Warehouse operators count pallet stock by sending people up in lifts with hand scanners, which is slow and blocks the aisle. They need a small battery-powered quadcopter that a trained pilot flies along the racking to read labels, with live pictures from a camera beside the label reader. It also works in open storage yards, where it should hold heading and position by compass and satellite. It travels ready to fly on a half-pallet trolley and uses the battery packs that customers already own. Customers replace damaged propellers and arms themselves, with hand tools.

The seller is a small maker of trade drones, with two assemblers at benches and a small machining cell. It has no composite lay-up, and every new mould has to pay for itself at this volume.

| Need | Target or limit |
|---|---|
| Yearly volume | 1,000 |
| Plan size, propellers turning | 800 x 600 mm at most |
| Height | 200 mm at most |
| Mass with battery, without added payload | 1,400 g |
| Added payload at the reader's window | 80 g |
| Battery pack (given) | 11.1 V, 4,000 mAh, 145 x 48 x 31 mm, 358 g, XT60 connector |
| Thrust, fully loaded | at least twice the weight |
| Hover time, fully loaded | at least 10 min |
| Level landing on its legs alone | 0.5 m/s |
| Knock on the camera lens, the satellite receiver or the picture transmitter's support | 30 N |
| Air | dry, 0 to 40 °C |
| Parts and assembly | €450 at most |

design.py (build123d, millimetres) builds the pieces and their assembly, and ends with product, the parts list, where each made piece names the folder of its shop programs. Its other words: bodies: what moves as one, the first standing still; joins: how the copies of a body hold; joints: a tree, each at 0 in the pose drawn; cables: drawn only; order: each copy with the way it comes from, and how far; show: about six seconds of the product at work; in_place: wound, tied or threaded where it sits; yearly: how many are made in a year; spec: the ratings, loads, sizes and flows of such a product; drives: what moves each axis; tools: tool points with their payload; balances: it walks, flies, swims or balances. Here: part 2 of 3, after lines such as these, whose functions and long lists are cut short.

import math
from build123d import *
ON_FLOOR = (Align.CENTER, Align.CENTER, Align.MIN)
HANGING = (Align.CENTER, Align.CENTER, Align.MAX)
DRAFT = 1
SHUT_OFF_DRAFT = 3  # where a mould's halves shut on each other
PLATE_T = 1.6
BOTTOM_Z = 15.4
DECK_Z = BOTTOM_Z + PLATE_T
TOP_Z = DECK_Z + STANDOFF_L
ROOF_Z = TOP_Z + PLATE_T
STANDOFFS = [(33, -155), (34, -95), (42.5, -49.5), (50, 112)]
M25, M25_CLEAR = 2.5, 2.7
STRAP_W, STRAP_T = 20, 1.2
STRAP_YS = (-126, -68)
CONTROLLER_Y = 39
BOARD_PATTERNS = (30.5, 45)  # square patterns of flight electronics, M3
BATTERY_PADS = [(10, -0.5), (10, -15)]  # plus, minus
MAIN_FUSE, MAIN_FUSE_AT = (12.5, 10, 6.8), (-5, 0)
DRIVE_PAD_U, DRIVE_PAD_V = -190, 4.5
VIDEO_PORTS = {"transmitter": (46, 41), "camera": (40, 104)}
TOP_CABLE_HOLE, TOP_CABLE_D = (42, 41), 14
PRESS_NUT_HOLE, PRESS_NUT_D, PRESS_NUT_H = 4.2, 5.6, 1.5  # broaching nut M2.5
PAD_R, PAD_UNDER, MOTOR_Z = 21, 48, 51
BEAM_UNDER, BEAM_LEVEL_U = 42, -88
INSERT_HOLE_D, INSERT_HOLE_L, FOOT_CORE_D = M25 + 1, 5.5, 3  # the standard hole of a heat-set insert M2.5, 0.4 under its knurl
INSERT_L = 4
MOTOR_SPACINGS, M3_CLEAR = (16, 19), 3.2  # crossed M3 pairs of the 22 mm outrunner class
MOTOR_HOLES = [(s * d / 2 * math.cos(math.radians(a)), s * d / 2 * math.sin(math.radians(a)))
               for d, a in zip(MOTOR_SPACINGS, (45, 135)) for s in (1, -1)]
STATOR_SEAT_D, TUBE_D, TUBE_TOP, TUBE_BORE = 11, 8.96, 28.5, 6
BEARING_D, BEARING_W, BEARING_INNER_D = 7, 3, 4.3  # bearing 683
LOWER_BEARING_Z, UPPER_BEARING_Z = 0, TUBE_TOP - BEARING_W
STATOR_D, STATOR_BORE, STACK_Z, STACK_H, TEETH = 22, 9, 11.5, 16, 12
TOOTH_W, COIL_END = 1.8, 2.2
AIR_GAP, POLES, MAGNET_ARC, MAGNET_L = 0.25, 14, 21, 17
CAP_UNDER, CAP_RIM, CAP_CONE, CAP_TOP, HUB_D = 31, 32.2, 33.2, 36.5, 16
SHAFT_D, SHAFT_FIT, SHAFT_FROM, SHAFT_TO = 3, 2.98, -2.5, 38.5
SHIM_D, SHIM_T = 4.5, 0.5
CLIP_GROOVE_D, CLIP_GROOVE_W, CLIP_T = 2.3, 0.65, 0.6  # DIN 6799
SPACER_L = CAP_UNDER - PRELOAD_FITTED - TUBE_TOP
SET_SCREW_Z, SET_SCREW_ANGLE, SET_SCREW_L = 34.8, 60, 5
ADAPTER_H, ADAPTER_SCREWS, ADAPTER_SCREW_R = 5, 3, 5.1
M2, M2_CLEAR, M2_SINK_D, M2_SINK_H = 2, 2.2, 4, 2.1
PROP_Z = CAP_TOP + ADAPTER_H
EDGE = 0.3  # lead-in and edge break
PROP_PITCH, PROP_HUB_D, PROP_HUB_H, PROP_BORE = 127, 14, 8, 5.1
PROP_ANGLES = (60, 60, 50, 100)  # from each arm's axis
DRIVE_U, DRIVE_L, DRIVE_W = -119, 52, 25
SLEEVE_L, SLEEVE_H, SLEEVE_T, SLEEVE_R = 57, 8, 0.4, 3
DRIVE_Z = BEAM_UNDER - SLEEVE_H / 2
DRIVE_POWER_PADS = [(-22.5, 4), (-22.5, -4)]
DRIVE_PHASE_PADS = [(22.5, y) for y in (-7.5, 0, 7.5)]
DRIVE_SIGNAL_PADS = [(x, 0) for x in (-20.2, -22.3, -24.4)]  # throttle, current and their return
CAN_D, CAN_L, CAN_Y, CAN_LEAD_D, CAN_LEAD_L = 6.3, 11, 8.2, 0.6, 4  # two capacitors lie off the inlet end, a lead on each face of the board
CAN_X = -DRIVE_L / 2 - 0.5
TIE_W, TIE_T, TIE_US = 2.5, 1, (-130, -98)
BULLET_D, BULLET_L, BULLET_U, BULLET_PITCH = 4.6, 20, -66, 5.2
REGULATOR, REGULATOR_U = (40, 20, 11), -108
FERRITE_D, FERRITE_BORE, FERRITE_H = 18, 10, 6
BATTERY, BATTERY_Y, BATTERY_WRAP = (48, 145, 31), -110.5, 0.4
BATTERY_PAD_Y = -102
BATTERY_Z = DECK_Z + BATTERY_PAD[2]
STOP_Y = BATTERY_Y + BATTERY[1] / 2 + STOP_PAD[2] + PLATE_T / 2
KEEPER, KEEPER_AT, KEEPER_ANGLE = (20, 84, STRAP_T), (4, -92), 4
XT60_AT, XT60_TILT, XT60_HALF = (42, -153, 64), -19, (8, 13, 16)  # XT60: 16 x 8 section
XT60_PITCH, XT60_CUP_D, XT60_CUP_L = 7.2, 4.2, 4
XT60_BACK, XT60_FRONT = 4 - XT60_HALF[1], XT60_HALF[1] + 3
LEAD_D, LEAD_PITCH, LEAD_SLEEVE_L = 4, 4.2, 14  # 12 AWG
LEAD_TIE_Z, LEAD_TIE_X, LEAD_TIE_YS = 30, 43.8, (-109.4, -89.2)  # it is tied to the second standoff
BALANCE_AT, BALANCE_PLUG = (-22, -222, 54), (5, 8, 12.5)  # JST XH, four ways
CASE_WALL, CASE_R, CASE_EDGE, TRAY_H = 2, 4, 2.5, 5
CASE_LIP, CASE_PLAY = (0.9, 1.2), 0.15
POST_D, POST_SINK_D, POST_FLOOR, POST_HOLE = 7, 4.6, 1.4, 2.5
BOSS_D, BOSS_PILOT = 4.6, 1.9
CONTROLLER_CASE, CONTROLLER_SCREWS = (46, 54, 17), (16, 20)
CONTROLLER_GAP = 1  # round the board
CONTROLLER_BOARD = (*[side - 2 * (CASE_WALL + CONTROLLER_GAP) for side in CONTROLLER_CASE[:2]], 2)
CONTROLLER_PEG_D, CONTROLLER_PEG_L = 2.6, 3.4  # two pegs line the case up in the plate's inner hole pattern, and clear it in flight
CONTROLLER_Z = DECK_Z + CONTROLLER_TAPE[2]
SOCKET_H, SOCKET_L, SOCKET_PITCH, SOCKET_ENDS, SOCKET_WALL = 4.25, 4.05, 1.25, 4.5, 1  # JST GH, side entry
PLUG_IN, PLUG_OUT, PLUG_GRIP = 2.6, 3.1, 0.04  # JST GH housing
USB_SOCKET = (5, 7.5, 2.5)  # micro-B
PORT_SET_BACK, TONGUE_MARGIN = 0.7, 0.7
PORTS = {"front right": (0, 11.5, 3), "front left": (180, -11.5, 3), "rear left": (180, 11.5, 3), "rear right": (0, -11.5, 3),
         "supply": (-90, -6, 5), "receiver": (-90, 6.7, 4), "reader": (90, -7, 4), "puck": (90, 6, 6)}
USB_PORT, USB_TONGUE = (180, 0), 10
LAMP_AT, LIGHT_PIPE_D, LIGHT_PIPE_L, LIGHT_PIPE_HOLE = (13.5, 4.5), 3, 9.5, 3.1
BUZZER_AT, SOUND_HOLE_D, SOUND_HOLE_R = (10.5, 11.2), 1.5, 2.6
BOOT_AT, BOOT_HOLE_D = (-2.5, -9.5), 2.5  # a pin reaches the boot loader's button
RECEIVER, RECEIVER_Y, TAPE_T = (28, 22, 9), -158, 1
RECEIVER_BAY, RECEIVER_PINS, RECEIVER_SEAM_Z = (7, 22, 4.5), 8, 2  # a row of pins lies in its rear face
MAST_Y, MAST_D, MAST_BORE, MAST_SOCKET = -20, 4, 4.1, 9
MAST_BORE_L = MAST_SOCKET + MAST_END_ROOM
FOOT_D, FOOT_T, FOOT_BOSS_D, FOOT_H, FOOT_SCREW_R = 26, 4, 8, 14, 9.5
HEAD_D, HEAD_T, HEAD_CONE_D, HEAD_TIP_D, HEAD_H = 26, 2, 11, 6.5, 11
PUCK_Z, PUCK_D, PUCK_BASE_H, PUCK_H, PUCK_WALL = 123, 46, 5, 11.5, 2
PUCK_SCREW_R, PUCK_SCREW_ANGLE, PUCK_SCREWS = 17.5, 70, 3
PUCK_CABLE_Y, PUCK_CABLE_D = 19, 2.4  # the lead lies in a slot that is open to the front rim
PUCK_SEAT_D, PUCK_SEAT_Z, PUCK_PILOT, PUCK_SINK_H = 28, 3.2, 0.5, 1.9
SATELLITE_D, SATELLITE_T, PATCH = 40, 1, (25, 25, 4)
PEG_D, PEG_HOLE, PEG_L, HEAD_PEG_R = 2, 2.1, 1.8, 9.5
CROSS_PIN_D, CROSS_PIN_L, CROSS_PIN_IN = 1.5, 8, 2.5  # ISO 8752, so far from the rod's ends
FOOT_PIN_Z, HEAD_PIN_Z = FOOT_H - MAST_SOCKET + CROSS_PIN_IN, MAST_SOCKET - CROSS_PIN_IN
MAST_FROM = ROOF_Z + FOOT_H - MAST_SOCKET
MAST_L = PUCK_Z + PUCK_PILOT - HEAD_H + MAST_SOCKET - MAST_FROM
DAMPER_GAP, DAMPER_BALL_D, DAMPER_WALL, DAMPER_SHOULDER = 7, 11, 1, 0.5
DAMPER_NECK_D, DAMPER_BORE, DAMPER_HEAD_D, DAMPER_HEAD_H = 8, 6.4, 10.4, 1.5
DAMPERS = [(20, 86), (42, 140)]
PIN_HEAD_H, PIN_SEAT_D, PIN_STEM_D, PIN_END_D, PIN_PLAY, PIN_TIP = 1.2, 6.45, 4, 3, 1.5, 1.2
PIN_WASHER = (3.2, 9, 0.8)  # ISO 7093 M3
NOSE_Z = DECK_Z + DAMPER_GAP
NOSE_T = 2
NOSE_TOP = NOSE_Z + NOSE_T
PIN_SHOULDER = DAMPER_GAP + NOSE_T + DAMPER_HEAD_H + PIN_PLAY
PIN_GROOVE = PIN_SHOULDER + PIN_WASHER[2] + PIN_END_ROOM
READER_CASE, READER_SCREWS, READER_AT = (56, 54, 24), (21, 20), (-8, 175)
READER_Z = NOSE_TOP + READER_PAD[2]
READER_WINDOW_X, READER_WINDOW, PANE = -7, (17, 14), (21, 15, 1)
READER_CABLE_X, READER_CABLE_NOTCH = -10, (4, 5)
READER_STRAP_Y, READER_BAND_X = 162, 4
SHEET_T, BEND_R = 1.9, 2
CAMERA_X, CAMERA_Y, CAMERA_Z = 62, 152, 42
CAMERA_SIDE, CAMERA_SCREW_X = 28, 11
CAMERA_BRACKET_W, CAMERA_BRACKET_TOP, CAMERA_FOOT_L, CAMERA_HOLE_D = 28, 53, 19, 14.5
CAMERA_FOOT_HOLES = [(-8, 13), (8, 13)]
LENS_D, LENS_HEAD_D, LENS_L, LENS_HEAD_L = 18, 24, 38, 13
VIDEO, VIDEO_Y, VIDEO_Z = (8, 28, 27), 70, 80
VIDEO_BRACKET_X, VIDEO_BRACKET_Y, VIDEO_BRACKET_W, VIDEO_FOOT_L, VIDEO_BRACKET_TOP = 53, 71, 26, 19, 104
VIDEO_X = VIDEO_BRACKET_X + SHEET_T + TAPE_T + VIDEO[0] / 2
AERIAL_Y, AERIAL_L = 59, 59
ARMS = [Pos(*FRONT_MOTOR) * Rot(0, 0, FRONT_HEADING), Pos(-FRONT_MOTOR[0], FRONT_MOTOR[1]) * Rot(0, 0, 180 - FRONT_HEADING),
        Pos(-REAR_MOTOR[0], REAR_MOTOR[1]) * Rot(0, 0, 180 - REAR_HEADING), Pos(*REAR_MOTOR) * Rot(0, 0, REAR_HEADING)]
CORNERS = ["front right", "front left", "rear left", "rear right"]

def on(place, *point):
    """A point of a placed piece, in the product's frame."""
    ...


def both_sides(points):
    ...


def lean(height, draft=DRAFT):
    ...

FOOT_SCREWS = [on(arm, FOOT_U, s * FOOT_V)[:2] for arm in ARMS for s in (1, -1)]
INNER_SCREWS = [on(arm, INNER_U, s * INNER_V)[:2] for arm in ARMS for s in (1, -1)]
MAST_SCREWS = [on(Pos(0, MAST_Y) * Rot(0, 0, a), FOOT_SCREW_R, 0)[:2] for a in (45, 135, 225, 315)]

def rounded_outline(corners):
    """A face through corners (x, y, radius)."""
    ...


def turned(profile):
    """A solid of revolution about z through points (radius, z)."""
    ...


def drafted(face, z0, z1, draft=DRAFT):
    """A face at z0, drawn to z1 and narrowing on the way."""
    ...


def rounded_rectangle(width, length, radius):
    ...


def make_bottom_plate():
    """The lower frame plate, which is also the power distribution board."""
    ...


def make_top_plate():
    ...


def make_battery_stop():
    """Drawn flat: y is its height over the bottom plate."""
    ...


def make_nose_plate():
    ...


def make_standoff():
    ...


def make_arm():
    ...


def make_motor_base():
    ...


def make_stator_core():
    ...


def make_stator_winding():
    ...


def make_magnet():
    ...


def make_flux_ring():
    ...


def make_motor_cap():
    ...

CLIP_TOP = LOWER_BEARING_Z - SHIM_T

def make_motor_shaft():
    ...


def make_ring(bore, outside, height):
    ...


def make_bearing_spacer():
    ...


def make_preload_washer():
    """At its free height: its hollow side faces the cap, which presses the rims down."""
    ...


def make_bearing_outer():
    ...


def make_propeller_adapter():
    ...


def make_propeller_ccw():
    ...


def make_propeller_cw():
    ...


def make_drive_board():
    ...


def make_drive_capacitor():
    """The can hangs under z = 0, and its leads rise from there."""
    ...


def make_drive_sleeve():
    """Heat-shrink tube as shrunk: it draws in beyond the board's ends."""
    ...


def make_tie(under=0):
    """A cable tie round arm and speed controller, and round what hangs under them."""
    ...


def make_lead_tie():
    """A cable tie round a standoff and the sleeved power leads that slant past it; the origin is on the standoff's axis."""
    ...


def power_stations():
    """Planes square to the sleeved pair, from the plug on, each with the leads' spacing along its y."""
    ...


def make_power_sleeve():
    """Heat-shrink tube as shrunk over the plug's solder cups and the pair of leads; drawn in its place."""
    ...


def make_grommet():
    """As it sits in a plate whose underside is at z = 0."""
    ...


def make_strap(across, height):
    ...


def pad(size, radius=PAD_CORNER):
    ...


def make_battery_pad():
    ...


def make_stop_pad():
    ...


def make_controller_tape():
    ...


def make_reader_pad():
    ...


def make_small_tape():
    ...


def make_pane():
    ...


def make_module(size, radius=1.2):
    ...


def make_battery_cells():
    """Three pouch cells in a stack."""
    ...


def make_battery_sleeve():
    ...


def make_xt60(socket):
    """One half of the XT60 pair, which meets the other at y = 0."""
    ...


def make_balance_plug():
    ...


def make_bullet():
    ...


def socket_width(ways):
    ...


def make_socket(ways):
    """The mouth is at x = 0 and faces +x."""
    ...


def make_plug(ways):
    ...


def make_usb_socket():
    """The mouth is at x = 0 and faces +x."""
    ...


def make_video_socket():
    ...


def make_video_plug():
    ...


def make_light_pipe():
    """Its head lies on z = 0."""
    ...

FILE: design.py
def make_receiver():
    width, length, height = RECEIVER
    with BuildPart() as receiver:
        add(make_module(RECEIVER))
        with BuildSketch(Plane.XY.offset(RECEIVER_SEAM_Z)):  # seam of its case
            Rectangle(width + 1, length + 1)
            RectangleRounded(width - 0.6, length - 0.6, 0.9, mode=Mode.SUBTRACT)
        extrude(amount=-0.4, mode=Mode.SUBTRACT)
        with Locations(Pos(0, -length / 2, (height + RECEIVER_SEAM_Z) / 2 - 0.3) * Rot(0, 0, 90)):
            Box(*RECEIVER_BAY, align=(Align.MIN, Align.CENTER, Align.CENTER), mode=Mode.SUBTRACT)
            with Locations((1, 0)), GridLocations(0, 2.54, 1, RECEIVER_PINS):
                Box(RECEIVER_BAY[0], 0.6, 0.6, align=(Align.MIN, Align.CENTER, Align.CENTER))
    return receiver.part


def case_outline(size, inset=0):
    return rounded_rectangle(size[0] - 2 * inset, size[1] - 2 * inset, CASE_R - inset)


def case_shell(size, z):
    """A drafted cup from the seam to z."""
    with BuildPart() as shell:
        add(drafted(case_outline(size), TRAY_H, z))
        fillet(shell.faces().sort_by(Axis.Z)[0 if z < TRAY_H else -1].edges(), CASE_EDGE)
        with BuildPart(mode=Mode.SUBTRACT) as room:
            add(drafted(case_outline(size, CASE_WALL), TRAY_H, z + math.copysign(CASE_WALL, TRAY_H - z)))
            fillet(room.faces().sort_by(Axis.Z)[0 if z < TRAY_H else -1].edges(), CASE_EDGE - CASE_WALL + 0.3)
    return shell.part


def tray(size, screws):
    with BuildPart() as body:
        add(case_shell(size, 0))
        with BuildSketch(Plane.XY.offset(TRAY_H)):  # lip that locates the lid
            add(case_outline(size, CASE_WALL - CASE_LIP[0]))
            add(case_outline(size, CASE_WALL), mode=Mode.SUBTRACT)
        extrude(amount=CASE_LIP[1])
        with GridLocations(2 * screws[0], 2 * screws[1], 2, 2):
            with Locations((0, 0, TRAY_H)):
                Cone(POST_D / 2 + lean(TRAY_H - 1), POST_D / 2, TRAY_H - 1, align=HANGING)
                Cylinder(POST_HOLE / 2, TRAY_H, align=HANGING, mode=Mode.SUBTRACT)
            Cone(POST_SINK_D / 2 + lean(TRAY_H), POST_SINK_D / 2, TRAY_H - POST_FLOOR, align=ON_FLOOR, mode=Mode.SUBTRACT)
    return body.part


def lid_notches(size, notches):
    """Openings in a lid's wall, down to the seam: the way it faces, place along the wall, width at the top, and height."""
    with BuildPart(mode=Mode.PRIVATE) as cuts:
        for heading, along, width, height in notches:
            reach = size[1 if heading % 180 else 0] / 2
            with BuildSketch(Plane.XY.offset(TRAY_H - 0.5)):
                with Locations(Rot(0, 0, heading) * Pos(reach - CASE_WALL / 2 - 0.2, along)):
                    Rectangle(CASE_WALL + 2.4, width + 2 * lean(height + 0.5, SHUT_OFF_DRAFT))
            extrude(amount=height + 0.5, taper=SHUT_OFF_DRAFT)
    return cuts.part


def lid(size, screws, notches):
    roof, board_top = size[2] - CASE_WALL, TRAY_H + PLATE_T
    with BuildPart() as body:
        add(case_shell(size, size[2]))
        with BuildSketch(Plane.XY.offset(TRAY_H)):
            add(case_outline(size, CASE_WALL - CASE_LIP[0] - CASE_PLAY))
        extrude(amount=CASE_LIP[1] + 0.2, mode=Mode.SUBTRACT)
        with Locations((0, 0, board_top)), GridLocations(2 * screws[0], 2 * screws[1], 2, 2):
            Cone(BOSS_D / 2, BOSS_D / 2 + lean(roof - board_top) * 0.6, roof - board_top + 0.5, align=ON_FLOOR)
            Cone(BOSS_PILOT / 2, BOSS_PILOT / 2 - lean(roof - board_top) * 0.55, roof - board_top, align=ON_FLOOR, mode=Mode.SUBTRACT)
        add(lid_notches(size, notches), mode=Mode.SUBTRACT)
    return body.part


def wall_place(heading, along):
    """On the outside of the controller's case, with x pointing out."""
    return Rot(0, 0, heading) * Pos(CONTROLLER_CASE[1 if heading % 180 else 0] / 2, along)


TONGUES = [(heading, along, socket_width(ways) + 2 * TONGUE_MARGIN, SOCKET_H) for heading, along, ways in PORTS.values()] + [(*USB_PORT, USB_TONGUE, USB_SOCKET[2])]
CONTROLLER_NOTCHES = [(heading, along, width + 2 * CASE_PLAY, PLATE_T + height + 0.4) for heading, along, width, height in TONGUES]
READER_NOTCHES = [(90, -READER_WINDOW_X, *READER_WINDOW), (-90, READER_CABLE_X, *READER_CABLE_NOTCH)]


def make_controller_tray():
    half = BOARD_PATTERNS[0] / 2
    with BuildPart() as body:
        add(tray(CONTROLLER_CASE, CONTROLLER_SCREWS))
        for heading, along, width, height in CONTROLLER_NOTCHES:  # the lip leaves room for the board's tongues
            with Locations(wall_place(heading, along) * Pos(0, 0, TRAY_H)):
                Box(2 * CASE_WALL + 1, width, CASE_LIP[1], align=ON_FLOOR, mode=Mode.SUBTRACT)
        with Locations((half, half), (-half, -half)):
            Cone(CONTROLLER_PEG_D / 2 - 0.15, CONTROLLER_PEG_D / 2, CONTROLLER_PEG_L, align=HANGING)
    return body.part


def make_controller_lid():
    with BuildPart() as body:
        add(lid(CONTROLLER_CASE, CONTROLLER_SCREWS, CONTROLLER_NOTCHES))
        with BuildSketch(Plane.XY.offset(CONTROLLER_CASE[2])):
            for at, d in ((LAMP_AT, LIGHT_PIPE_HOLE), (BOOT_AT, BOOT_HOLE_D)):
                with Locations(at):
                    Circle(d / 2)
            with Locations(BUZZER_AT), PolarLocations(SOUND_HOLE_R, 4, 45):
                Circle(SOUND_HOLE_D / 2)
        extrude(amount=-CASE_WALL, mode=Mode.SUBTRACT)
    return body.part


def make_reader_tray():
    return tray(READER_CASE, READER_SCREWS)


def make_reader_lid():
    return lid(READER_CASE, READER_SCREWS, READER_NOTCHES)


def cased_board(size, screws):
    with BuildPart() as board:
        with BuildSketch():
            RectangleRounded(*size)
            with GridLocations(2 * screws[0], 2 * screws[1], 2, 2):
                Circle(POST_HOLE / 2, mode=Mode.SUBTRACT)
        extrude(amount=PLATE_T)
    return board.part


def make_flight_board():
    with BuildPart() as board:
        add(cased_board(CONTROLLER_BOARD, CONTROLLER_SCREWS))
        for heading, along, width, height in TONGUES:
            with Locations(wall_place(heading, along)):
                Box(SOCKET_L, width, PLATE_T, align=(Align.MAX, Align.CENTER, Align.MIN))
        roots = [on(wall_place(heading, along + s * width / 2), -CASE_WALL - CONTROLLER_GAP, 0) for heading, along, width, height in TONGUES for s in (1, -1)]
        fillet([board.edges().filter_by(Axis.Z).sort_by_distance(root)[0] for root in roots], 0.6)
    return board.part


def make_decoder_board():
    with BuildPart() as board:
        add(cased_board((READER_CASE[0] - 6, READER_CASE[1] - 7, 2), READER_SCREWS))
        with Locations((6, -4, PLATE_T)):  # decoder chip
            Box(14, 14, 1.4, align=ON_FLOOR)
        with Locations((READER_CABLE_X, -19, PLATE_T)):  # socket
            Box(8, 5, 4, align=ON_FLOOR)
    return board.part


def make_scan_engine():
    with BuildPart() as engine:
        Box(21, 15, 12, align=ON_FLOOR)
        with BuildSketch(Plane.XZ.offset(-7.5)):  # imager between its two lamps
            with Locations((0, 6)):
                Circle(3)
                with GridLocations(12, 0, 2, 1):
                    Circle(1.8)
        extrude(amount=1.5, mode=Mode.SUBTRACT)
    return engine.part


def cross_holes(*heights):
    """Holes along x for the mast's cross pins."""
    with Locations(*[(0, 0, z) for z in heights]):
        Cylinder(CROSS_PIN_D / 2, HEAD_CONE_D, rotation=(0, 90, 0), mode=Mode.SUBTRACT)


def make_mast_foot():
    r, boss, bore = FOOT_D / 2, FOOT_BOSS_D / 2, MAST_BORE / 2
    with BuildPart() as foot:
        add(turned([(0, 0), (r - EDGE, 0), (r, EDGE), (r, FOOT_T - EDGE), (r - EDGE, FOOT_T), (boss + 1.5, FOOT_T), (boss, FOOT_T + 1.5), (boss, FOOT_H - EDGE),
                    (boss - EDGE, FOOT_H), (bore, FOOT_H), (bore, FOOT_H - MAST_BORE_L), (0, FOOT_H - MAST_BORE_L)]))
        with PolarLocations(FOOT_SCREW_R, 4, 45):
            Cylinder(M25_CLEAR / 2, FOOT_T, align=ON_FLOOR, mode=Mode.SUBTRACT)
        cross_holes(FOOT_PIN_Z)
    return foot.part


def make_mast_rod():
    with BuildPart() as rod:
        Cylinder(MAST_D / 2, MAST_L, align=ON_FLOOR)
        cross_holes(CROSS_PIN_IN, MAST_L - CROSS_PIN_IN)
    return rod.part


def make_mast_head():
    r, bore, under = HEAD_D / 2, MAST_BORE / 2, HEAD_H - HEAD_T
    with BuildPart() as head:
        add(turned([(0, MAST_BORE_L), (bore, MAST_BORE_L), (bore, 0), (HEAD_TIP_D / 2, 0), (HEAD_TIP_D / 2, under - 4), (HEAD_CONE_D / 2, under), (r - EDGE, under),
                    (r, under + EDGE), (r, HEAD_H), (0, HEAD_H)]))
        with Locations((0, 0, HEAD_H)), PolarLocations(HEAD_PEG_R, 2, 90):
            Cylinder(PEG_HOLE / 2, HEAD_T, align=HANGING, mode=Mode.SUBTRACT)
        cross_holes(HEAD_PIN_Z)
    return head.part


def puck_cable_slot():
    width = PUCK_CABLE_D + 0.3
    with BuildSketch(mode=Mode.PRIVATE) as slot:
        with Locations((0, PUCK_D / 2 + 1)):
            SlotCenterToCenter(PUCK_D + 2 - 2 * PUCK_CABLE_Y, width, rotation=90)
    return drafted(slot.sketch, -0.5, PUCK_BASE_H + CASE_LIP[1] + 0.5)


def make_puck_base():
    r, inner, seat = PUCK_D / 2, PUCK_D / 2 - PUCK_WALL, PUCK_SEAT_D / 2
    with BuildPart() as base:
        with BuildSketch(Plane.XZ):
            add(rounded_outline([(0, PUCK_PILOT, 0), (HEAD_D / 2 + 0.1, PUCK_PILOT, 0), (HEAD_D / 2 + 0.15, 0, 0), (r - 0.3, 0, 2.5), (r, PUCK_BASE_H, 0),
                                 (inner + CASE_LIP[0], PUCK_BASE_H, 0), (inner + CASE_LIP[0], PUCK_BASE_H + CASE_LIP[1], 0), (inner, PUCK_BASE_H + CASE_LIP[1], 0),
                                 (inner - 0.2, PUCK_SEAT_Z, 0.5), (seat, PUCK_SEAT_Z, 0), (seat - 0.1, PUCK_WALL, 0), (0, PUCK_WALL, 0)]))
        revolve(axis=Axis.Z)
        with PolarLocations(PUCK_SCREW_R, PUCK_SCREWS, PUCK_SCREW_ANGLE):
            Cylinder(POST_HOLE / 2, PUCK_SEAT_Z, align=ON_FLOOR, mode=Mode.SUBTRACT)
            Cone(POST_SINK_D / 2 + lean(PUCK_SINK_H), POST_SINK_D / 2, PUCK_SINK_H, align=ON_FLOOR, mode=Mode.SUBTRACT)
        with Locations((0, 0, PUCK_SEAT_Z)), PolarLocations(PUCK_SCREW_R, 1, PUCK_SCREW_ANGLE + 180):
            Cone(PEG_D / 2, PEG_D / 2 - 0.1, PEG_L, align=ON_FLOOR)
        with Locations((0, 0, PUCK_PILOT)), PolarLocations(HEAD_PEG_R, 2, 90):
            Cone(PEG_D / 2 - 0.1, PEG_D / 2, PEG_L, align=HANGING)
        add(puck_cable_slot(), mode=Mode.SUBTRACT)
    return base.part


def make_puck_dome():
    r, inner, rebate = PUCK_D / 2, PUCK_D / 2 - PUCK_WALL, PUCK_BASE_H + CASE_LIP[1] + 0.2
    with BuildPart() as dome:
        with BuildSketch(Plane.XZ):
            add(rounded_outline([(0, PUCK_H, 0), (r - 0.4, PUCK_H - 0.6, 4.5), (r, PUCK_BASE_H, 0), (inner + CASE_LIP[0] + 0.1, PUCK_BASE_H, 0),
                                 (inner + CASE_LIP[0] + 0.1, rebate, 0), (inner, rebate, 0), (inner - 0.3, PUCK_H - PUCK_WALL - 0.5, 2), (0, PUCK_H - PUCK_WALL, 0)]))
        revolve(axis=Axis.Z)
        board_top, roof = PUCK_SEAT_Z + SATELLITE_T, PUCK_H - PUCK_WALL - 0.4
        with Locations((0, 0, board_top)), PolarLocations(PUCK_SCREW_R, PUCK_SCREWS, PUCK_SCREW_ANGLE):
            Cone(BOSS_D / 2, BOSS_D / 2 + lean(roof - board_top), roof - board_top + 0.5, align=ON_FLOOR)
            Cone(BOSS_PILOT / 2, BOSS_PILOT / 2 - lean(roof - board_top), roof - board_top, align=ON_FLOOR, mode=Mode.SUBTRACT)
    return dome.part


def make_satellite_module():
    with BuildPart() as module:
        with BuildSketch():
            Circle(SATELLITE_D / 2)
            with PolarLocations(PUCK_SCREW_R, PUCK_SCREWS, PUCK_SCREW_ANGLE):
                Circle(POST_HOLE / 2, mode=Mode.SUBTRACT)
            with PolarLocations(PUCK_SCREW_R, 1, PUCK_SCREW_ANGLE + 180):
                Circle(PEG_HOLE / 2, mode=Mode.SUBTRACT)
        extrude(amount=SATELLITE_T)
        with Locations((0, 0, SATELLITE_T)):  # patch aerial
            Box(*PATCH, rotation=(0, 0, PUCK_SCREW_ANGLE), align=ON_FLOOR)
    return module.part


def make_damper():
    neck, head, bore, ball = DAMPER_NECK_D / 2, DAMPER_HEAD_D / 2, DAMPER_BORE / 2, DAMPER_BALL_D / 2
    top, shoulder, mouth = DAMPER_GAP + NOSE_T, neck + DAMPER_SHOULDER, DAMPER_WALL / 2
    above, below = top + DAMPER_HEAD_H, -PLATE_T - DAMPER_HEAD_H
    with BuildPart() as damper:
        with BuildSketch(Plane.XZ):
            with BuildLine():
                Polyline((shoulder, DAMPER_GAP), (neck, DAMPER_GAP), (neck, top), (head, top), (head, top + EDGE), (neck, above), (bore, above), (bore, DAMPER_GAP - mouth))
                ThreePointArc((bore, DAMPER_GAP - mouth), (ball - DAMPER_WALL, DAMPER_GAP / 2), (bore, mouth))
                Polyline((bore, mouth), (bore, below), (neck, below), (head, -PLATE_T - EDGE), (head, -PLATE_T), (neck, -PLATE_T), (neck, 0), (shoulder, 0))
                ThreePointArc((shoulder, 0), (ball, DAMPER_GAP / 2), (shoulder, DAMPER_GAP))
            make_face()
        revolve(axis=Axis.Z)
    return damper.part


def damper_pin_profile():
    """Radius and height from the tip down to the head, without the clip's groove; z = 0 is the top of the bottom plate."""
    end, stem, seat, head = PIN_END_D / 2, PIN_STEM_D / 2, PIN_SEAT_D / 2, DAMPER_HEAD_D / 2
    tip, under = PIN_GROOVE + CLIP_GROOVE_W + PIN_TIP, -PLATE_T - DAMPER_HEAD_H
    return [(end - EDGE, tip), (end, tip - EDGE), (end, PIN_SHOULDER), (stem, PIN_SHOULDER), (stem, seat - stem), (seat, 0), (seat, under), (head, under), (head, under - PIN_HEAD_H)]


def make_damper_pin():
    profile = damper_pin_profile()
    with BuildPart() as pin:
        add(turned([(0, profile[0][1]), *profile, (0, profile[-1][1])]))
        with Locations((0, 0, PIN_GROOVE)):
            add(make_ring(CLIP_GROOVE_D, PIN_STEM_D, CLIP_GROOVE_W), mode=Mode.SUBTRACT)
    return pin.part


BRACKET_R = 3
CAMERA_BRACKET = (CAMERA_BRACKET_W, CAMERA_FOOT_L, CAMERA_BRACKET_TOP - NOSE_TOP)
CAMERA_BRACKET_AT = Pos(CAMERA_X, CAMERA_Y, NOSE_TOP) * Rot(0, 0, 90)
CAMERA_BRACKET_HOLES = ([(y, -x, M3_CLEAR) for x, y in CAMERA_FOOT_HOLES],
                        [(y, CAMERA_Z - NOSE_TOP, d) for y, d in ((0, CAMERA_HOLE_D), (CAMERA_SCREW_X, M2_CLEAR), (-CAMERA_SCREW_X, M2_CLEAR))])
VIDEO_BRACKET = (VIDEO_BRACKET_W, VIDEO_FOOT_L, VIDEO_BRACKET_TOP - ROOF_Z)
VIDEO_BRACKET_AT = Pos(VIDEO_BRACKET_X + SHEET_T, VIDEO_BRACKET_Y, ROOF_Z) * Rot(0, 0, 180)
VIDEO_BRACKET_HOLES = ([(*on(VIDEO_BRACKET_AT.inverse(), x, y)[:2], M25_CLEAR) for x, y in INNER_SCREWS[:2]], [])


def bracket(size, holes):
    """An angle of sheet: the upright stands at x = 0 and the foot runs towards +x."""
    width, foot, height = size
    with BuildPart() as angle:
        with BuildSketch(Plane.XZ):
            add(rounded_outline([(0, 0, BEND_R + SHEET_T), (foot, 0, 0), (foot, SHEET_T, 0), (SHEET_T, SHEET_T, BEND_R), (SHEET_T, height, 0), (0, height, 0)]))
        extrude(amount=width / 2, both=True)
        fillet(angle.edges().filter_by(Axis.Z).group_by(Axis.X)[-1] + angle.edges().filter_by(Axis.X).group_by(Axis.Z)[-1], BRACKET_R)
        for plane, places in zip((Plane.XY, Plane.YZ), holes):
            for u, v, d in places:
                with Locations(plane), Locations((u, v)):
                    Cylinder(d / 2, SHEET_T, align=ON_FLOOR, mode=Mode.SUBTRACT)
    return angle.part


def make_camera_bracket():
    return bracket(CAMERA_BRACKET, CAMERA_BRACKET_HOLES)


def make_video_bracket():
    return bracket(VIDEO_BRACKET, VIDEO_BRACKET_HOLES)


HOLDER_L, LENS_THREAD_D, LENS_THREAD_L = 7, 12, 6.5  # M12 x 0.5 board lens mount


def make_lens_holder():
    """The camera's parts look along z, from the holder's front face."""
    with BuildPart() as holder:
        with BuildSketch():
            RectangleRounded(CAMERA_SIDE, 17, 2)
            Circle(LENS_THREAD_D / 2, mode=Mode.SUBTRACT)
            with GridLocations(2 * CAMERA_SCREW_X, 0, 2, 1):
                Circle(M2 / 2, mode=Mode.SUBTRACT)
        extrude(amount=-HOLDER_L)
    return holder.part


def make_camera_board():
    with BuildPart() as board:
        with Locations((0, 0, -HOLDER_L)):
            Box(CAMERA_SIDE, CAMERA_SIDE, PLATE_T, align=HANGING)
        with Locations((0, 0, -HOLDER_L - PLATE_T)):
            with Locations((0, -8)):  # socket
                Box(12, 5, 3.5, align=HANGING)
            with Locations((2, 3)):  # signal processor
                Box(10, 10, 1.2, align=HANGING)
    return board.part


def make_lens():
    barrel, head, neck = LENS_D / 2, LENS_HEAD_D / 2, LENS_L - LENS_HEAD_L
    with BuildPart() as lens:
        add(turned([(0, -LENS_THREAD_L), (LENS_THREAD_D / 2, -LENS_THREAD_L), (LENS_THREAD_D / 2, 0), (barrel - 0.5, 0), (barrel - 0.5, 4), (barrel, 4), (barrel, 12),
                    (barrel - 0.6, 12), (barrel - 0.6, 14), (barrel, 14), (barrel, neck - 2), (head, neck + 1), (head, LENS_L - 1), (head - 1, LENS_L),
                    (head - 2, LENS_L), (head - 3, LENS_L - 3), (0, LENS_L - 3)]))
    return lens.part


def make_lens_glass():
    with BuildPart() as glass:
        with BuildSketch(Plane.XZ):
            with BuildLine():
                Polyline((0, LENS_L - 1), (0, LENS_L - 3), (LENS_HEAD_D / 2 - 3, LENS_L - 3))
                RadiusArc((0, LENS_L - 1), (LENS_HEAD_D / 2 - 3, LENS_L - 3), 21.25)
            make_face()
        revolve(axis=Axis.Z)
    return glass.part


SMA_D, SMA_L, SMA_NUT_L = 6.35, 8, 9  # SMA: 1/4-36 thread
VIDEO_PLUG = (6, 20, 8)


def make_video_transmitter():
    with BuildPart() as transmitter:
        add(make_module(VIDEO, 1))
        with Locations((0, AERIAL_Y - VIDEO_Y + 1.5, VIDEO[2])):
            Cylinder(SMA_D / 2 - 0.9, 3, align=ON_FLOOR)
            with Locations((0, 0, 3)):
                Cylinder(SMA_D / 2, SMA_L - 3, align=ON_FLOOR)
    return transmitter.part


def make_aerial_plug():
    with BuildPart() as plug:
        with BuildSketch():
            RegularPolygon(3.9, 6, major_radius=False)
        extrude(amount=SMA_NUT_L - 2)
        Cylinder(2, SMA_NUT_L + 3, align=ON_FLOOR)
        Cylinder(SMA_D / 2, SMA_L - 3, align=ON_FLOOR, mode=Mode.SUBTRACT)
    return plug.part


def make_aerial():
    with BuildPart() as whip:
        add(turned([(0, SMA_NUT_L + 3), (2, SMA_NUT_L + 3), (2, 22), (1.3, 26), (1.3, AERIAL_L - 4), (1.8, AERIAL_L - 3), (1.5, AERIAL_L), (0, AERIAL_L)]))
    return whip.part


# ---------------------------------------------------------------- standard parts

def make_cap_screw(d, length):
    """ISO 4762."""
    head, key = {2: (3.8, 1.5), 2.5: (4.5, 2), 3: (5.5, 2.5)}[d]
    with BuildPart() as screw:
        add(turned([(0, -length), (d * 0.38, -length), (d / 2, d * 0.12 - length), (d / 2, 0), (head / 2, 0), (head / 2, d * 0.9), (head / 2 - d * 0.08, d), (0, d)]))
        with BuildSketch(Plane.XY.offset(d)):
            RegularPolygon(key / 2, 6, major_radius=False)
        extrude(amount=-d * 0.55, mode=Mode.SUBTRACT)
    return screw.part


def make_set_screw():
    """ISO 4026 M2."""
    with BuildPart() as screw:
        add(turned([(0, -SET_SCREW_L), (0.75, -SET_SCREW_L), (1, 0.24 - SET_SCREW_L), (1, 0), (0, 0)]))
        with BuildSketch():
            RegularPolygon(0.45, 6, major_radius=False)
        extrude(amount=-1.9, mode=Mode.SUBTRACT)
    return screw.part


def make_tapping_screw(length):
    """Pan head, 2.2."""
    with BuildPart() as screw:
        add(turned([(0, -length), (0.2, -length), (1.1, 1.76 - length), (1.1, 0), (2.1, 0), (2.1, 1.06), (1.4, 1.83), (0, 1.83)]))
        with Locations((0, 0, 1.83)), PolarLocations(0, 2, 0, 180):
            Box(2.2, 0.5, 1, align=HANGING, mode=Mode.SUBTRACT)
    return screw.part


def make_nut(d, flats, height, collar=0):
    with BuildPart() as nut:
        with BuildSketch():
            RegularPolygon(flats / 2, 6, major_radius=False)
        extrude(amount=height)
        add(turned([(0, 0), (flats / 2, 0), (flats * 0.58, flats * 0.065), (flats * 0.58, height - flats * 0.065), (flats / 2, height), (0, height)]), mode=Mode.INTERSECT)
        if collar:
            with Locations((0, 0, height)):
                Cone(flats * 0.47, flats * 0.4, collar, align=ON_FLOOR)
        Cylinder(d / 2, height + collar, align=ON_FLOOR, mode=Mode.SUBTRACT)
    return nut.part


def make_insert():
    """Heat-set insert M2.5 x 4."""
    with BuildPart() as insert:  # without the knurl, 3.9 across, that melts into the hole's wall
        Cylinder(INSERT_HOLE_D / 2, INSERT_L, align=HANGING)
        Cylinder(M25 / 2, INSERT_L, align=HANGING, mode=Mode.SUBTRACT)
    return insert.part


def make_press_nut():
    """Its body lies under z = 0, and its knurled shank stands in the plate."""
    with BuildPart() as nut:
        Cylinder(PRESS_NUT_D / 2, PRESS_NUT_H, align=HANGING)
        Cylinder(PRESS_NUT_HOLE / 2, PRESS_NUT_H, align=ON_FLOOR)
        Cylinder(M25 / 2, 2 * PRESS_NUT_H, mode=Mode.SUBTRACT)
    return nut.part


def make_cross_pin():
    """Slotted spring pin, ISO 8752, about its middle."""
    with BuildPart() as pin:
        Cylinder(CROSS_PIN_D / 2, CROSS_PIN_L)
        chamfer(pin.edges().filter_by(GeomType.CIRCLE), 0.35, 0.15)
        Cylinder(CROSS_PIN_D / 2 - 0.3, CROSS_PIN_L, mode=Mode.SUBTRACT)
        with Locations((0, -CROSS_PIN_D / 2)):
            Box(0.18, CROSS_PIN_D, CROSS_PIN_L, mode=Mode.SUBTRACT)
    return pin.part


def make_e_clip():
    """DIN 6799, groove 2.3."""
    with BuildPart() as clip:
        with BuildSketch():
            Circle(3)
            Circle(CLIP_GROOVE_D / 2, mode=Mode.SUBTRACT)
            Rectangle(3, 1.94, align=(Align.MIN, Align.CENTER), mode=Mode.SUBTRACT)
        extrude(amount=CLIP_T)
    return clip.part


# ---------------------------------------------------------------- places

FLIP, ACROSS = Rot(180, 0, 0), Rot(0, 0, 90)
MOTORS = [arm * Pos(0, 0, MOTOR_Z) for arm in ARMS]
BELLS = [motor * Rot(0, 0, angle) for motor, angle in zip(MOTORS, PROP_ANGLES)]
HUBS = [bell * Pos(0, 0, PROP_Z) for bell in BELLS]
DRIVES = [arm * Pos(DRIVE_U, 0, DRIVE_Z) for arm in ARMS]
CONTROLLER_AT = Pos(0, CONTROLLER_Y, CONTROLLER_Z)
READER_PLACE = Pos(*READER_AT, READER_Z)
PORT_MOUTHS = {name: wall_place(heading, along) * Pos(-PORT_SET_BACK, 0, TRAY_H + PLATE_T) for name, (heading, along, ways) in PORTS.items()}
PORT_PLACES = {name: CONTROLLER_AT * mouth for name, mouth in PORT_MOUTHS.items()}
USB_MOUTH = wall_place(*USB_PORT) * Pos(0, 0, TRAY_H + PLATE_T)
VIDEO_PORT_PLACES = {name: Pos(x, y, DECK_Z) for name, (x, y) in VIDEO_PORTS.items()}
PUCK_AT = Pos(0, MAST_Y, PUCK_Z)
PIN_PLACES = [Pos(x, y, DECK_Z) for x, y in both_sides(DAMPERS)]
STOP_AT = Pos(0, STOP_Y + PLATE_T / 2, DECK_Z) * Rot(90, 0, 0)
CAMERA_AT = Pos(CAMERA_X, CAMERA_Y, CAMERA_Z) * Rot(-90, 0, 0)
XT60_PLACE = Pos(*XT60_AT) * Rot(XT60_TILT, 0, 0) * Pos(0, -3.5, 0)
REGULATOR_AT = ARMS[2] * Pos(REGULATOR_U, 0, BEAM_UNDER - SLEEVE_H - REGULATOR[2])
AERIAL_AT = Pos(VIDEO_X, AERIAL_Y + 1.5, VIDEO_Z + VIDEO[2] + 3)
PANE_AT = READER_PLACE * Pos(READER_WINDOW_X, READER_CASE[1] / 2 - CASE_WALL, TRAY_H) * Rot(90 + DRAFT, 0, 0) * Pos(0, PANE[1] / 2 + PLATE_T + 0.1, 0)
BULLET_ZS = [38.5, 38.5, 34, 38.5]
BULLETS = [arm * Pos(BULLET_U, k * BULLET_PITCH, z) for arm, z in zip(ARMS, BULLET_ZS) for k in (-1, 0, 1)]
FOUR_WAY = ["receiver", "reader"]
CASE_SCREW_Z = TRAY_H - POST_FLOOR


def corners_of(screws):
    return [(a * screws[0], b * screws[1]) for a in (1, -1) for b in (1, -1)]


if __name__ == "__main__":
    arm, standoff, insert, frame_screw = make_arm(), make_standoff(), make_insert(), make_cap_screw(M25, 6)
    base, core, winding, magnet, ring, cap, shaft = (make_motor_base(), make_stator_core(), make_stator_winding(), make_magnet(), make_flux_ring(),
                                                     make_motor_cap(), make_motor_shaft())
    inner_ring, outer_ring, spacer = make_ring(SHAFT_D, BEARING_INNER_D, BEARING_W), make_bearing_outer(), make_bearing_spacer()
    shim, clip, set_screw = make_ring(SHAFT_D + 0.05, SHIM_D, SHIM_T), make_e_clip(), make_set_screw()
    adapter, adapter_screw, m3_screw = make_propeller_adapter(), make_cap_screw(M2, 8), make_cap_screw(3, 10)
    ccw, cw, washer, lock_nut = make_propeller_ccw(), make_propeller_cw(), make_ring(5.3, 10, 1), make_nut(5, 8, 4.7, 1.5)
    drive_board, sleeve, tie, bullet = make_drive_board(), make_drive_sleeve(), make_tie(), make_bullet()
    socket, plug, case_screw, tape = make_socket(4), make_plug(4), make_tapping_screw(9.5), make_small_tape()
    battery_strap, damper = make_strap(BATTERY[0], BATTERY_Z + BATTERY[2] - BOTTOM_Z), make_damper()
    long_screw, small_screw, small_nut = make_cap_screw(M25, 8), make_cap_screw(M2, 6), make_nut(3, 5.5, 2.4, 1.6)
    press_nut, puck_screw, cross_pin, preload_washer = make_press_nut(), make_tapping_screw(6.5), make_cross_pin(), make_preload_washer()

    throttle_socket, throttle_plug, video_socket, video_plug = make_socket(3), make_plug(3), make_video_socket(), make_video_plug()
    can, damper_pin, pin_washer = make_drive_capacitor(), make_damper_pin(), make_ring(*PIN_WASHER)
    lead_sleeve = make_ring(XT60_CUP_D, XT60_CUP_D + 2 * SLEEVE_T, LEAD_SLEEVE_L)
    reader_height = READER_Z + READER_CASE[2] - NOSE_Z
    assembly = Compound(children=[
        Pos(0, 0, BOTTOM_Z) * make_bottom_plate(),  # Bottom plate-1
        Pos(*MAIN_FUSE_AT, DECK_Z) * pad(MAIN_FUSE, 0.5),  # Main fuse-1
        *[place * video_socket for place in VIDEO_PORT_PLACES.values()],  # Video socket
        *[place * video_plug for place in VIDEO_PORT_PLACES.values()],  # Video plug
        Pos(0, 0, TOP_Z) * make_top_plate(),  # Top plate-1
        *[Pos(x, y, DECK_Z) * standoff for x, y in both_sides(STANDOFFS)],  # Standoff
        *[place * arm for place in ARMS],  # Arm
        *[Pos(x, y, DECK_Z) * FLIP * insert for x, y in FOOT_SCREWS],  # Insert
        *[Pos(x, y, TOP_Z) * insert for x, y in FOOT_SCREWS + INNER_SCREWS],  # Insert
        *[Pos(x, y, BOTTOM_Z) * FLIP * frame_screw for x, y in FOOT_SCREWS + both_sides(STANDOFFS)],  # Frame screw
        *[Pos(x, y, ROOF_Z) * frame_screw for x, y in FOOT_SCREWS + both_sides(STANDOFFS) + INNER_SCREWS[2:]],  # Frame screw
        *[place * base for place in MOTORS],  # Motor base
        *[place * core for place in MOTORS],  # Stator core
        *[place * winding for place in MOTORS],  # Stator winding
        *[place * Pos(0, 0, z) * outer_ring for place in MOTORS for z in (LOWER_BEARING_Z, UPPER_BEARING_Z)],  # Bearing outer ring
        *[place * Pos(0, 0, z) * inner_ring for place in MOTORS for z in (LOWER_BEARING_Z, UPPER_BEARING_Z)],  # Bearing inner ring
        *[place * shaft for place in MOTORS],  # Motor shaft
        *[place * cap for place in BELLS],  # Motor cap
        *[place * ring for place in MOTORS],  # Flux ring
        *[place * Rot(0, 0, k * 360 / POLES) * magnet for place in BELLS for k in range(POLES)],  # Magnet
        *[place * Pos(0, 0, TUBE_TOP) * spacer for place in MOTORS],  # Bearing spacer
        *[place * Pos(0, 0, TUBE_TOP + SPACER_L) * preload_washer for place in MOTORS],  # Preload washer
        *[place * Pos(0, 0, CLIP_TOP) * shim for place in MOTORS],  # Shim
        *[place * Pos(0, 0, CLIP_TOP - CLIP_T) * clip for place in MOTORS],  # Shaft clip
        *[place * Rot(0, 0, SET_SCREW_ANGLE) * Pos(SHAFT_D / 2 + SET_SCREW_L, 0, SET_SCREW_Z) * Rot(0, 90, 0) * set_screw for place in BELLS],  # Set screw
        *[place * Pos(0, 0, CAP_TOP) * adapter for place in BELLS],  # Propeller adapter
        *[place * Rot(0, 0, k * 360 / ADAPTER_SCREWS) * Pos(ADAPTER_SCREW_R, 0, PROP_Z - M2_SINK_H) * adapter_screw for place in BELLS for k in range(ADAPTER_SCREWS)],  # Adapter screw
        *[place * Pos(x, y, PAD_UNDER) * FLIP * m3_screw for place in ARMS for x, y in MOTOR_HOLES],  # Motor screw
        *[place * ccw for place in HUBS[0::2]],  # Propeller CCW
        *[place * cw for place in HUBS[1::2]],  # Propeller CW
        *[place * Pos(0, 0, PROP_HUB_H) * washer for place in HUBS],  # Propeller washer
        *[place * Pos(0, 0, PROP_HUB_H + 1) * lock_nut for place in HUBS],  # Propeller nut
        *[place * Pos(0, 0, -PLATE_T / 2) * drive_board for place in DRIVES],  # Speed controller
        *[place * Pos(CAN_X, s * CAN_Y) * Rot(0, 90, 0) * can for place in DRIVES for s in (1, -1)],  # Drive capacitor
        *[place * sleeve for place in DRIVES],  # Heat shrink sleeve
        *[place * Pos(TIE_US[0], 0) * ACROSS * tie for place in ARMS],  # Cable tie
        *[ARMS[k] * Pos(TIE_US[1], 0) * ACROSS * tie for k in (0, 1, 3)],  # Cable tie
        ARMS[2] * Pos(TIE_US[1], 0) * ACROSS * make_tie(REGULATOR[2]),  # Regulator tie-1
        *[place * bullet for place in BULLETS],  # Bullet connector
        REGULATOR_AT * make_module(REGULATOR, 2),  # Regulator-1
        REGULATOR_AT * Pos(-6, 0, -FERRITE_H) * make_ring(FERRITE_BORE, FERRITE_D, FERRITE_H),  # Regulator choke-1
        Pos(0, CONTROLLER_Y, DECK_Z) * make_controller_tape(),  # Controller tape-1
        CONTROLLER_AT * make_controller_tray(),  # Controller tray-1
        CONTROLLER_AT * Pos(0, 0, TRAY_H) * make_flight_board(),  # Flight board-1
        CONTROLLER_AT * make_controller_lid(),  # Controller lid-1
        CONTROLLER_AT * Pos(*LAMP_AT, CONTROLLER_CASE[2]) * make_light_pipe(),  # Light pipe-1
        CONTROLLER_AT * USB_MOUTH * make_usb_socket(),  # USB socket-1
        *[PORT_PLACES[name] * throttle_socket for name in CORNERS],  # Throttle socket
        *[PORT_PLACES[name] * throttle_plug for name in CORNERS],  # Throttle plug
        PORT_PLACES["supply"] * make_socket(5),  # Supply socket-1
        PORT_PLACES["supply"] * make_plug(5),  # Supply plug-1
        *[PORT_PLACES[name] * socket for name in FOUR_WAY],  # Socket
        *[PORT_PLACES[name] * plug for name in FOUR_WAY],  # Plug
        PORT_PLACES["puck"] * make_socket(6),  # Puck socket-1
        PORT_PLACES["puck"] * make_plug(6),  # Puck plug-1
        *[CONTROLLER_AT * Pos(x, y, CASE_SCREW_Z) * FLIP * case_screw for x, y in corners_of(CONTROLLER_SCREWS)],  # Case screw
        Pos(0, RECEIVER_Y, BOTTOM_Z - TAPE_T) * tape,  # Module tape-1
        Pos(0, RECEIVER_Y, BOTTOM_Z - TAPE_T - RECEIVER[2]) * make_receiver(),  # Receiver-1
        Pos(0, MAST_Y, ROOF_Z) * make_mast_foot(),  # Mast foot-1
        *[Pos(x, y, TOP_Z) * press_nut for x, y in MAST_SCREWS],  # Press nut
        *[Pos(x, y, ROOF_Z + FOOT_T) * long_screw for x, y in MAST_SCREWS],  # Bracket screw
        Pos(*TOP_CABLE_HOLE, TOP_Z) * make_grommet(),  # Grommet-1
        Pos(0, MAST_Y, MAST_FROM) * make_mast_rod(),  # Mast rod-1
        Pos(0, MAST_Y, PUCK_Z + PUCK_PILOT - HEAD_H) * make_mast_head(),  # Mast head-1
        *[Pos(0, MAST_Y, MAST_FROM + z) * Rot(0, 90, 0) * cross_pin for z in (CROSS_PIN_IN, MAST_L - CROSS_PIN_IN)],  # Mast pin
        PUCK_AT * make_puck_base(),  # Puck base-1
        PUCK_AT * Pos(0, 0, PUCK_SEAT_Z) * make_satellite_module(),  # Satellite module-1
        PUCK_AT * make_puck_dome(),  # Puck dome-1
        *[PUCK_AT * Rot(0, 0, PUCK_SCREW_ANGLE + k * 360 / PUCK_SCREWS) * Pos(PUCK_SCREW_R, 0, PUCK_SINK_H) * FLIP * puck_screw for k in range(PUCK_SCREWS)],  # Puck screw
        VIDEO_BRACKET_AT * make_video_bracket(),  # Video bracket-1
        *[Pos(x, y, ROOF_Z + SHEET_T) * long_screw for x, y in INNER_SCREWS[:2]],  # Bracket screw
        Pos(VIDEO_BRACKET_X + SHEET_T, VIDEO_Y, VIDEO_Z + VIDEO[2] / 2 - 1) * Rot(0, 90, 0) * Rot(0, 0, 90) * tape,  # Module tape-2
        Pos(VIDEO_X, VIDEO_Y, VIDEO_Z) * make_video_transmitter(),  # Video transmitter-1
        Pos(VIDEO_X, VIDEO_Y, VIDEO_Z - VIDEO_PLUG[2]) * pad(VIDEO_PLUG, 0.8),  # Video connector-1
        AERIAL_AT * make_aerial_plug(),  # Aerial plug-1
        AERIAL_AT * make_aerial(),  # Aerial-1
        *[place * damper for place in PIN_PLACES],  # Damper
        *[place * damper_pin for place in PIN_PLACES],  # Damper pin
        *[place * Pos(0, 0, PIN_SHOULDER) * pin_washer for place in PIN_PLACES],  # Pin washer
        *[place * Pos(0, 0, PIN_GROOVE) * Rot(0, 0, 90) * clip for place in PIN_PLACES],  # Pin clip
        Pos(0, 0, NOSE_Z) * make_nose_plate(),  # Nose plate-1
        Pos(*READER_AT, NOSE_TOP) * make_reader_pad(),  # Reader pad-1
        READER_PLACE * make_reader_tray(),  # Reader tray-1
        READER_PLACE * Pos(0, 0, TRAY_H) * make_decoder_board(),  # Decoder board-1
        READER_PLACE * Pos(READER_WINDOW_X, 15, TRAY_H + PLATE_T) * make_scan_engine(),  # Scan engine-1
        READER_PLACE * make_reader_lid(),  # Reader lid-1
        PANE_AT * make_pane(),  # Reader pane-1
        *[READER_PLACE * Pos(x, y, CASE_SCREW_Z) * FLIP * case_screw for x, y in corners_of(READER_SCREWS)],  # Case screw
        Pos(READER_AT[0], READER_STRAP_Y, NOSE_Z) * make_strap(READER_CASE[0], reader_height),  # Reader strap-1
        Pos(READER_BAND_X, READER_AT[1], NOSE_Z - STRAP_T) * Rot(0, 0, 90) * make_strap(READER_CASE[1], reader_height + 2 * STRAP_T),  # Reader band-1
        CAMERA_BRACKET_AT * make_camera_bracket(),  # Camera bracket-1
        *[Pos(CAMERA_X + x, CAMERA_Y + y, NOSE_TOP + SHEET_T) * m3_screw for x, y in CAMERA_FOOT_HOLES],  # Nose screw
        *[Pos(CAMERA_X + x, CAMERA_Y + y, NOSE_Z) * FLIP * small_nut for x, y in CAMERA_FOOT_HOLES],  # Bracket nut
        CAMERA_AT * make_lens_holder(),  # Lens holder-1
        CAMERA_AT * make_camera_board(),  # Camera board-1
        *[CAMERA_AT * Pos(s * CAMERA_SCREW_X, 0, SHEET_T) * small_screw for s in (1, -1)],  # Camera screw
        CAMERA_AT * Pos(0, 0, SHEET_T) * make_lens(),  # Lens-1
        CAMERA_AT * Pos(0, 0, SHEET_T) * make_lens_glass(),  # Lens glass-1
        Pos(0, BATTERY_PAD_Y, DECK_Z) * make_battery_pad(),  # Battery pad-1
        STOP_AT * make_battery_stop(),  # Battery stop-1
        STOP_AT * Pos(0, BATTERY_Z + BATTERY[2] / 2 - DECK_Z, PLATE_T) * make_stop_pad(),  # Stop pad-1
        Pos(0, BATTERY_Y, BATTERY_Z) * make_battery_cells(),  # Battery cells-1
        Pos(0, BATTERY_Y, BATTERY_Z) * make_battery_sleeve(),  # Battery sleeve-1
        *[Pos(0, y, BOTTOM_Z) * battery_strap for y in STRAP_YS],  # Battery strap
        Pos(*KEEPER_AT, BOTTOM_Z - 2 * STRAP_T) * Rot(0, 0, KEEPER_ANGLE) * pad(KEEPER, 4),  # Strap keeper-1
        Pos(*STANDOFFS[1], LEAD_TIE_Z) * make_lead_tie(),  # Lead tie-1
        XT60_PLACE * make_xt60(True),  # Battery connector-1
        XT60_PLACE * make_xt60(False),  # Power plug-1
        *[XT60_PLACE * Pos(0, XT60_BACK, s * XT60_PITCH / 2) * Rot(90, 0, 0) * lead_sleeve for s in (1, -1)],  # Lead sleeve
        make_power_sleeve(),  # Power sleeve-1
        Pos(*BALANCE_AT) * make_balance_plug(),  # Balance plug-1
    ])


# ---------------------------------------------------------------- cables

COLOURS = {"red": "#f0452e", "orange": "#ff8a3c", "yellow": "#ffd98a", "grey": "#8a8a92", "black": "#45454c"}


def cable(d, colour, *points):
    return {"d": d, "finish": f"{COLOURS[colour]} plastic", "through": [["frame", [round(v, 2) for v in p]] for p in points]}


def port(name, out=0):
    return on(PORT_PLACES[name], PLUG_OUT + out, 0, SOCKET_H / 2)


def arm_cables(k):
    """Supply, throttle signal and three phases of one rotor drive."""
    arm, corner = ARMS[k], CORNERS[k]
    side, board_top = (1 if "right" in corner else -1), DRIVE_Z + PLATE_T / 2
    along = lambda *points: [on(arm, *p) for p in points]
    cables = [cable(2.4, colour, *along((DRIVE_PAD_U - 1.5, land, DECK_Z + 1.2), (-187, land, DECK_Z + 1.5), (-180, land, 23), (-174, land, 31), (-167, v, 37.5), (-158, v, board_top + 1.2),
                                        (-149, v, board_top + 1.2), (DRIVE_U + u, v, board_top + 1.2)))
              for colour, (u, v), land in zip(("red", "black"), DRIVE_POWER_PADS, (DRIVE_PAD_V, -DRIVE_PAD_V))]
    way = [(45, 68, 36), (41, 59, 31), (36, 52, 28.2)] if "front" in corner else [(34, -13, 38.5), (35, -2, 36), (39, 11, 32.5), (39, 21, 29.3), (35, 26.3, 28)]
    cables.append(cable(1.8, "orange" if "front" in corner else "yellow", *along((DRIVE_U + DRIVE_SIGNAL_PADS[0][0], 0, board_top + 0.9), (-150, 0, board_top + 0.9), (-166, 0, 40), (-183, 0, 39.5)),
                        *[(side * x, y, z) for x, y, z in way], port(corner, 3), port(corner)))
    for (u, v), j, rise in zip(DRIVE_PHASE_PADS, (-1, 0, 1), (-4.5, 3.2, 5.6)):
        z, ends = BULLET_ZS[k], (BULLET_U - BULLET_L / 2, BULLET_U + BULLET_L / 2)
        cables.append(cable(1.8, "grey", *along((DRIVE_U + u, v, board_top + 0.9), (-90, v, board_top + 0.7), (-83, (v + j * BULLET_PITCH) / 2, (board_top + 0.7 + z) / 2), (ends[0], j * BULLET_PITCH, z))))
        cables.append(cable(1.8, "black", *along((ends[1], j * BULLET_PITCH, z), (ends[1] + 5, j * BULLET_PITCH, z), (-42, rise, (z + 42) / 2), (-37.8, rise, 45), (-36.6, rise, 51), (-34.3, rise, 55.5),
                                                 (-30, rise * 0.9, 57.9), (-25, rise * 0.7, 57.3), (-20, j * 2.4, 55.4), (-14.5, j * 1.9, 54.8), (-10.6, j * 1.9, 56.8),
                                                 (-8.6, j * 1.9, MOTOR_Z + STACK_Z - COIL_END))))
    return cables


def power_cables():
    plug = lambda s: [on(XT60_PLACE, 0, XT60_BACK - y, s * XT60_PITCH / 2) for y in (LEAD_SLEEVE_L + 1, LEAD_SLEEVE_L - 4, XT60_CUP_L)]
    sleeved = lambda s: [on(plane.location, 0, s * pitch / 2, 0) for plane, pitch in power_stations()[1:]]
    tail, lying = BATTERY_Y - BATTERY[1] / 2 + BATTERY_WRAP, DECK_Z + LEAD_D / 2
    arch = lambda z: [(56, -43, z), (53, -32, z), on(ARMS[3], -178, 0, z), on(ARMS[3], -189, 0, z)]
    land = lambda x, y: [(x + 7, y, lying + 0.2), (x - 2, y, lying)]
    cables = [
        cable(LEAD_D, "grey", (17, tail, 43), (18, -196, 45), (20, -210, 46), (22, -222, 53), (25, -224, 65.5), (31, -215, 74.5), (38, -199, 74.5), *plug(-1)),
        cable(LEAD_D, "red", (12, tail, 39), (13, -196, 41), (14, -209, 45), (16, -218, 56), (22, -215, 71), (31, -204, 80), (39, -191, 80), *plug(1)),
        cable(LEAD_D, "grey", *sleeved(-1), *arch(19.9), (27, -14.7, 19.6), *land(*BATTERY_PADS[1])),
        cable(LEAD_D, "red", *sleeved(1), *arch(24.1), (29, -10, 23.5), (23.5, -3.5, 21), *land(*BATTERY_PADS[0]))]
    x, y, z = BALANCE_AT
    cables += [cable(1.5, colour, (-18, tail, 32 + k * 1.6), (-19, -187 + k, 34 + k * 1.5), (-20, -192 + k * 1.4, 43 + k), (-21, -203 + k, 52 + k * 2), (x, y + 9, z + k * 2.5), (x, y + BALANCE_PLUG[1] / 2, z + k * 2.5))
               for k, colour in zip((-1.5, -0.5, 0.5, 1.5), ("orange", "red", "orange", "red"))]
    return cables
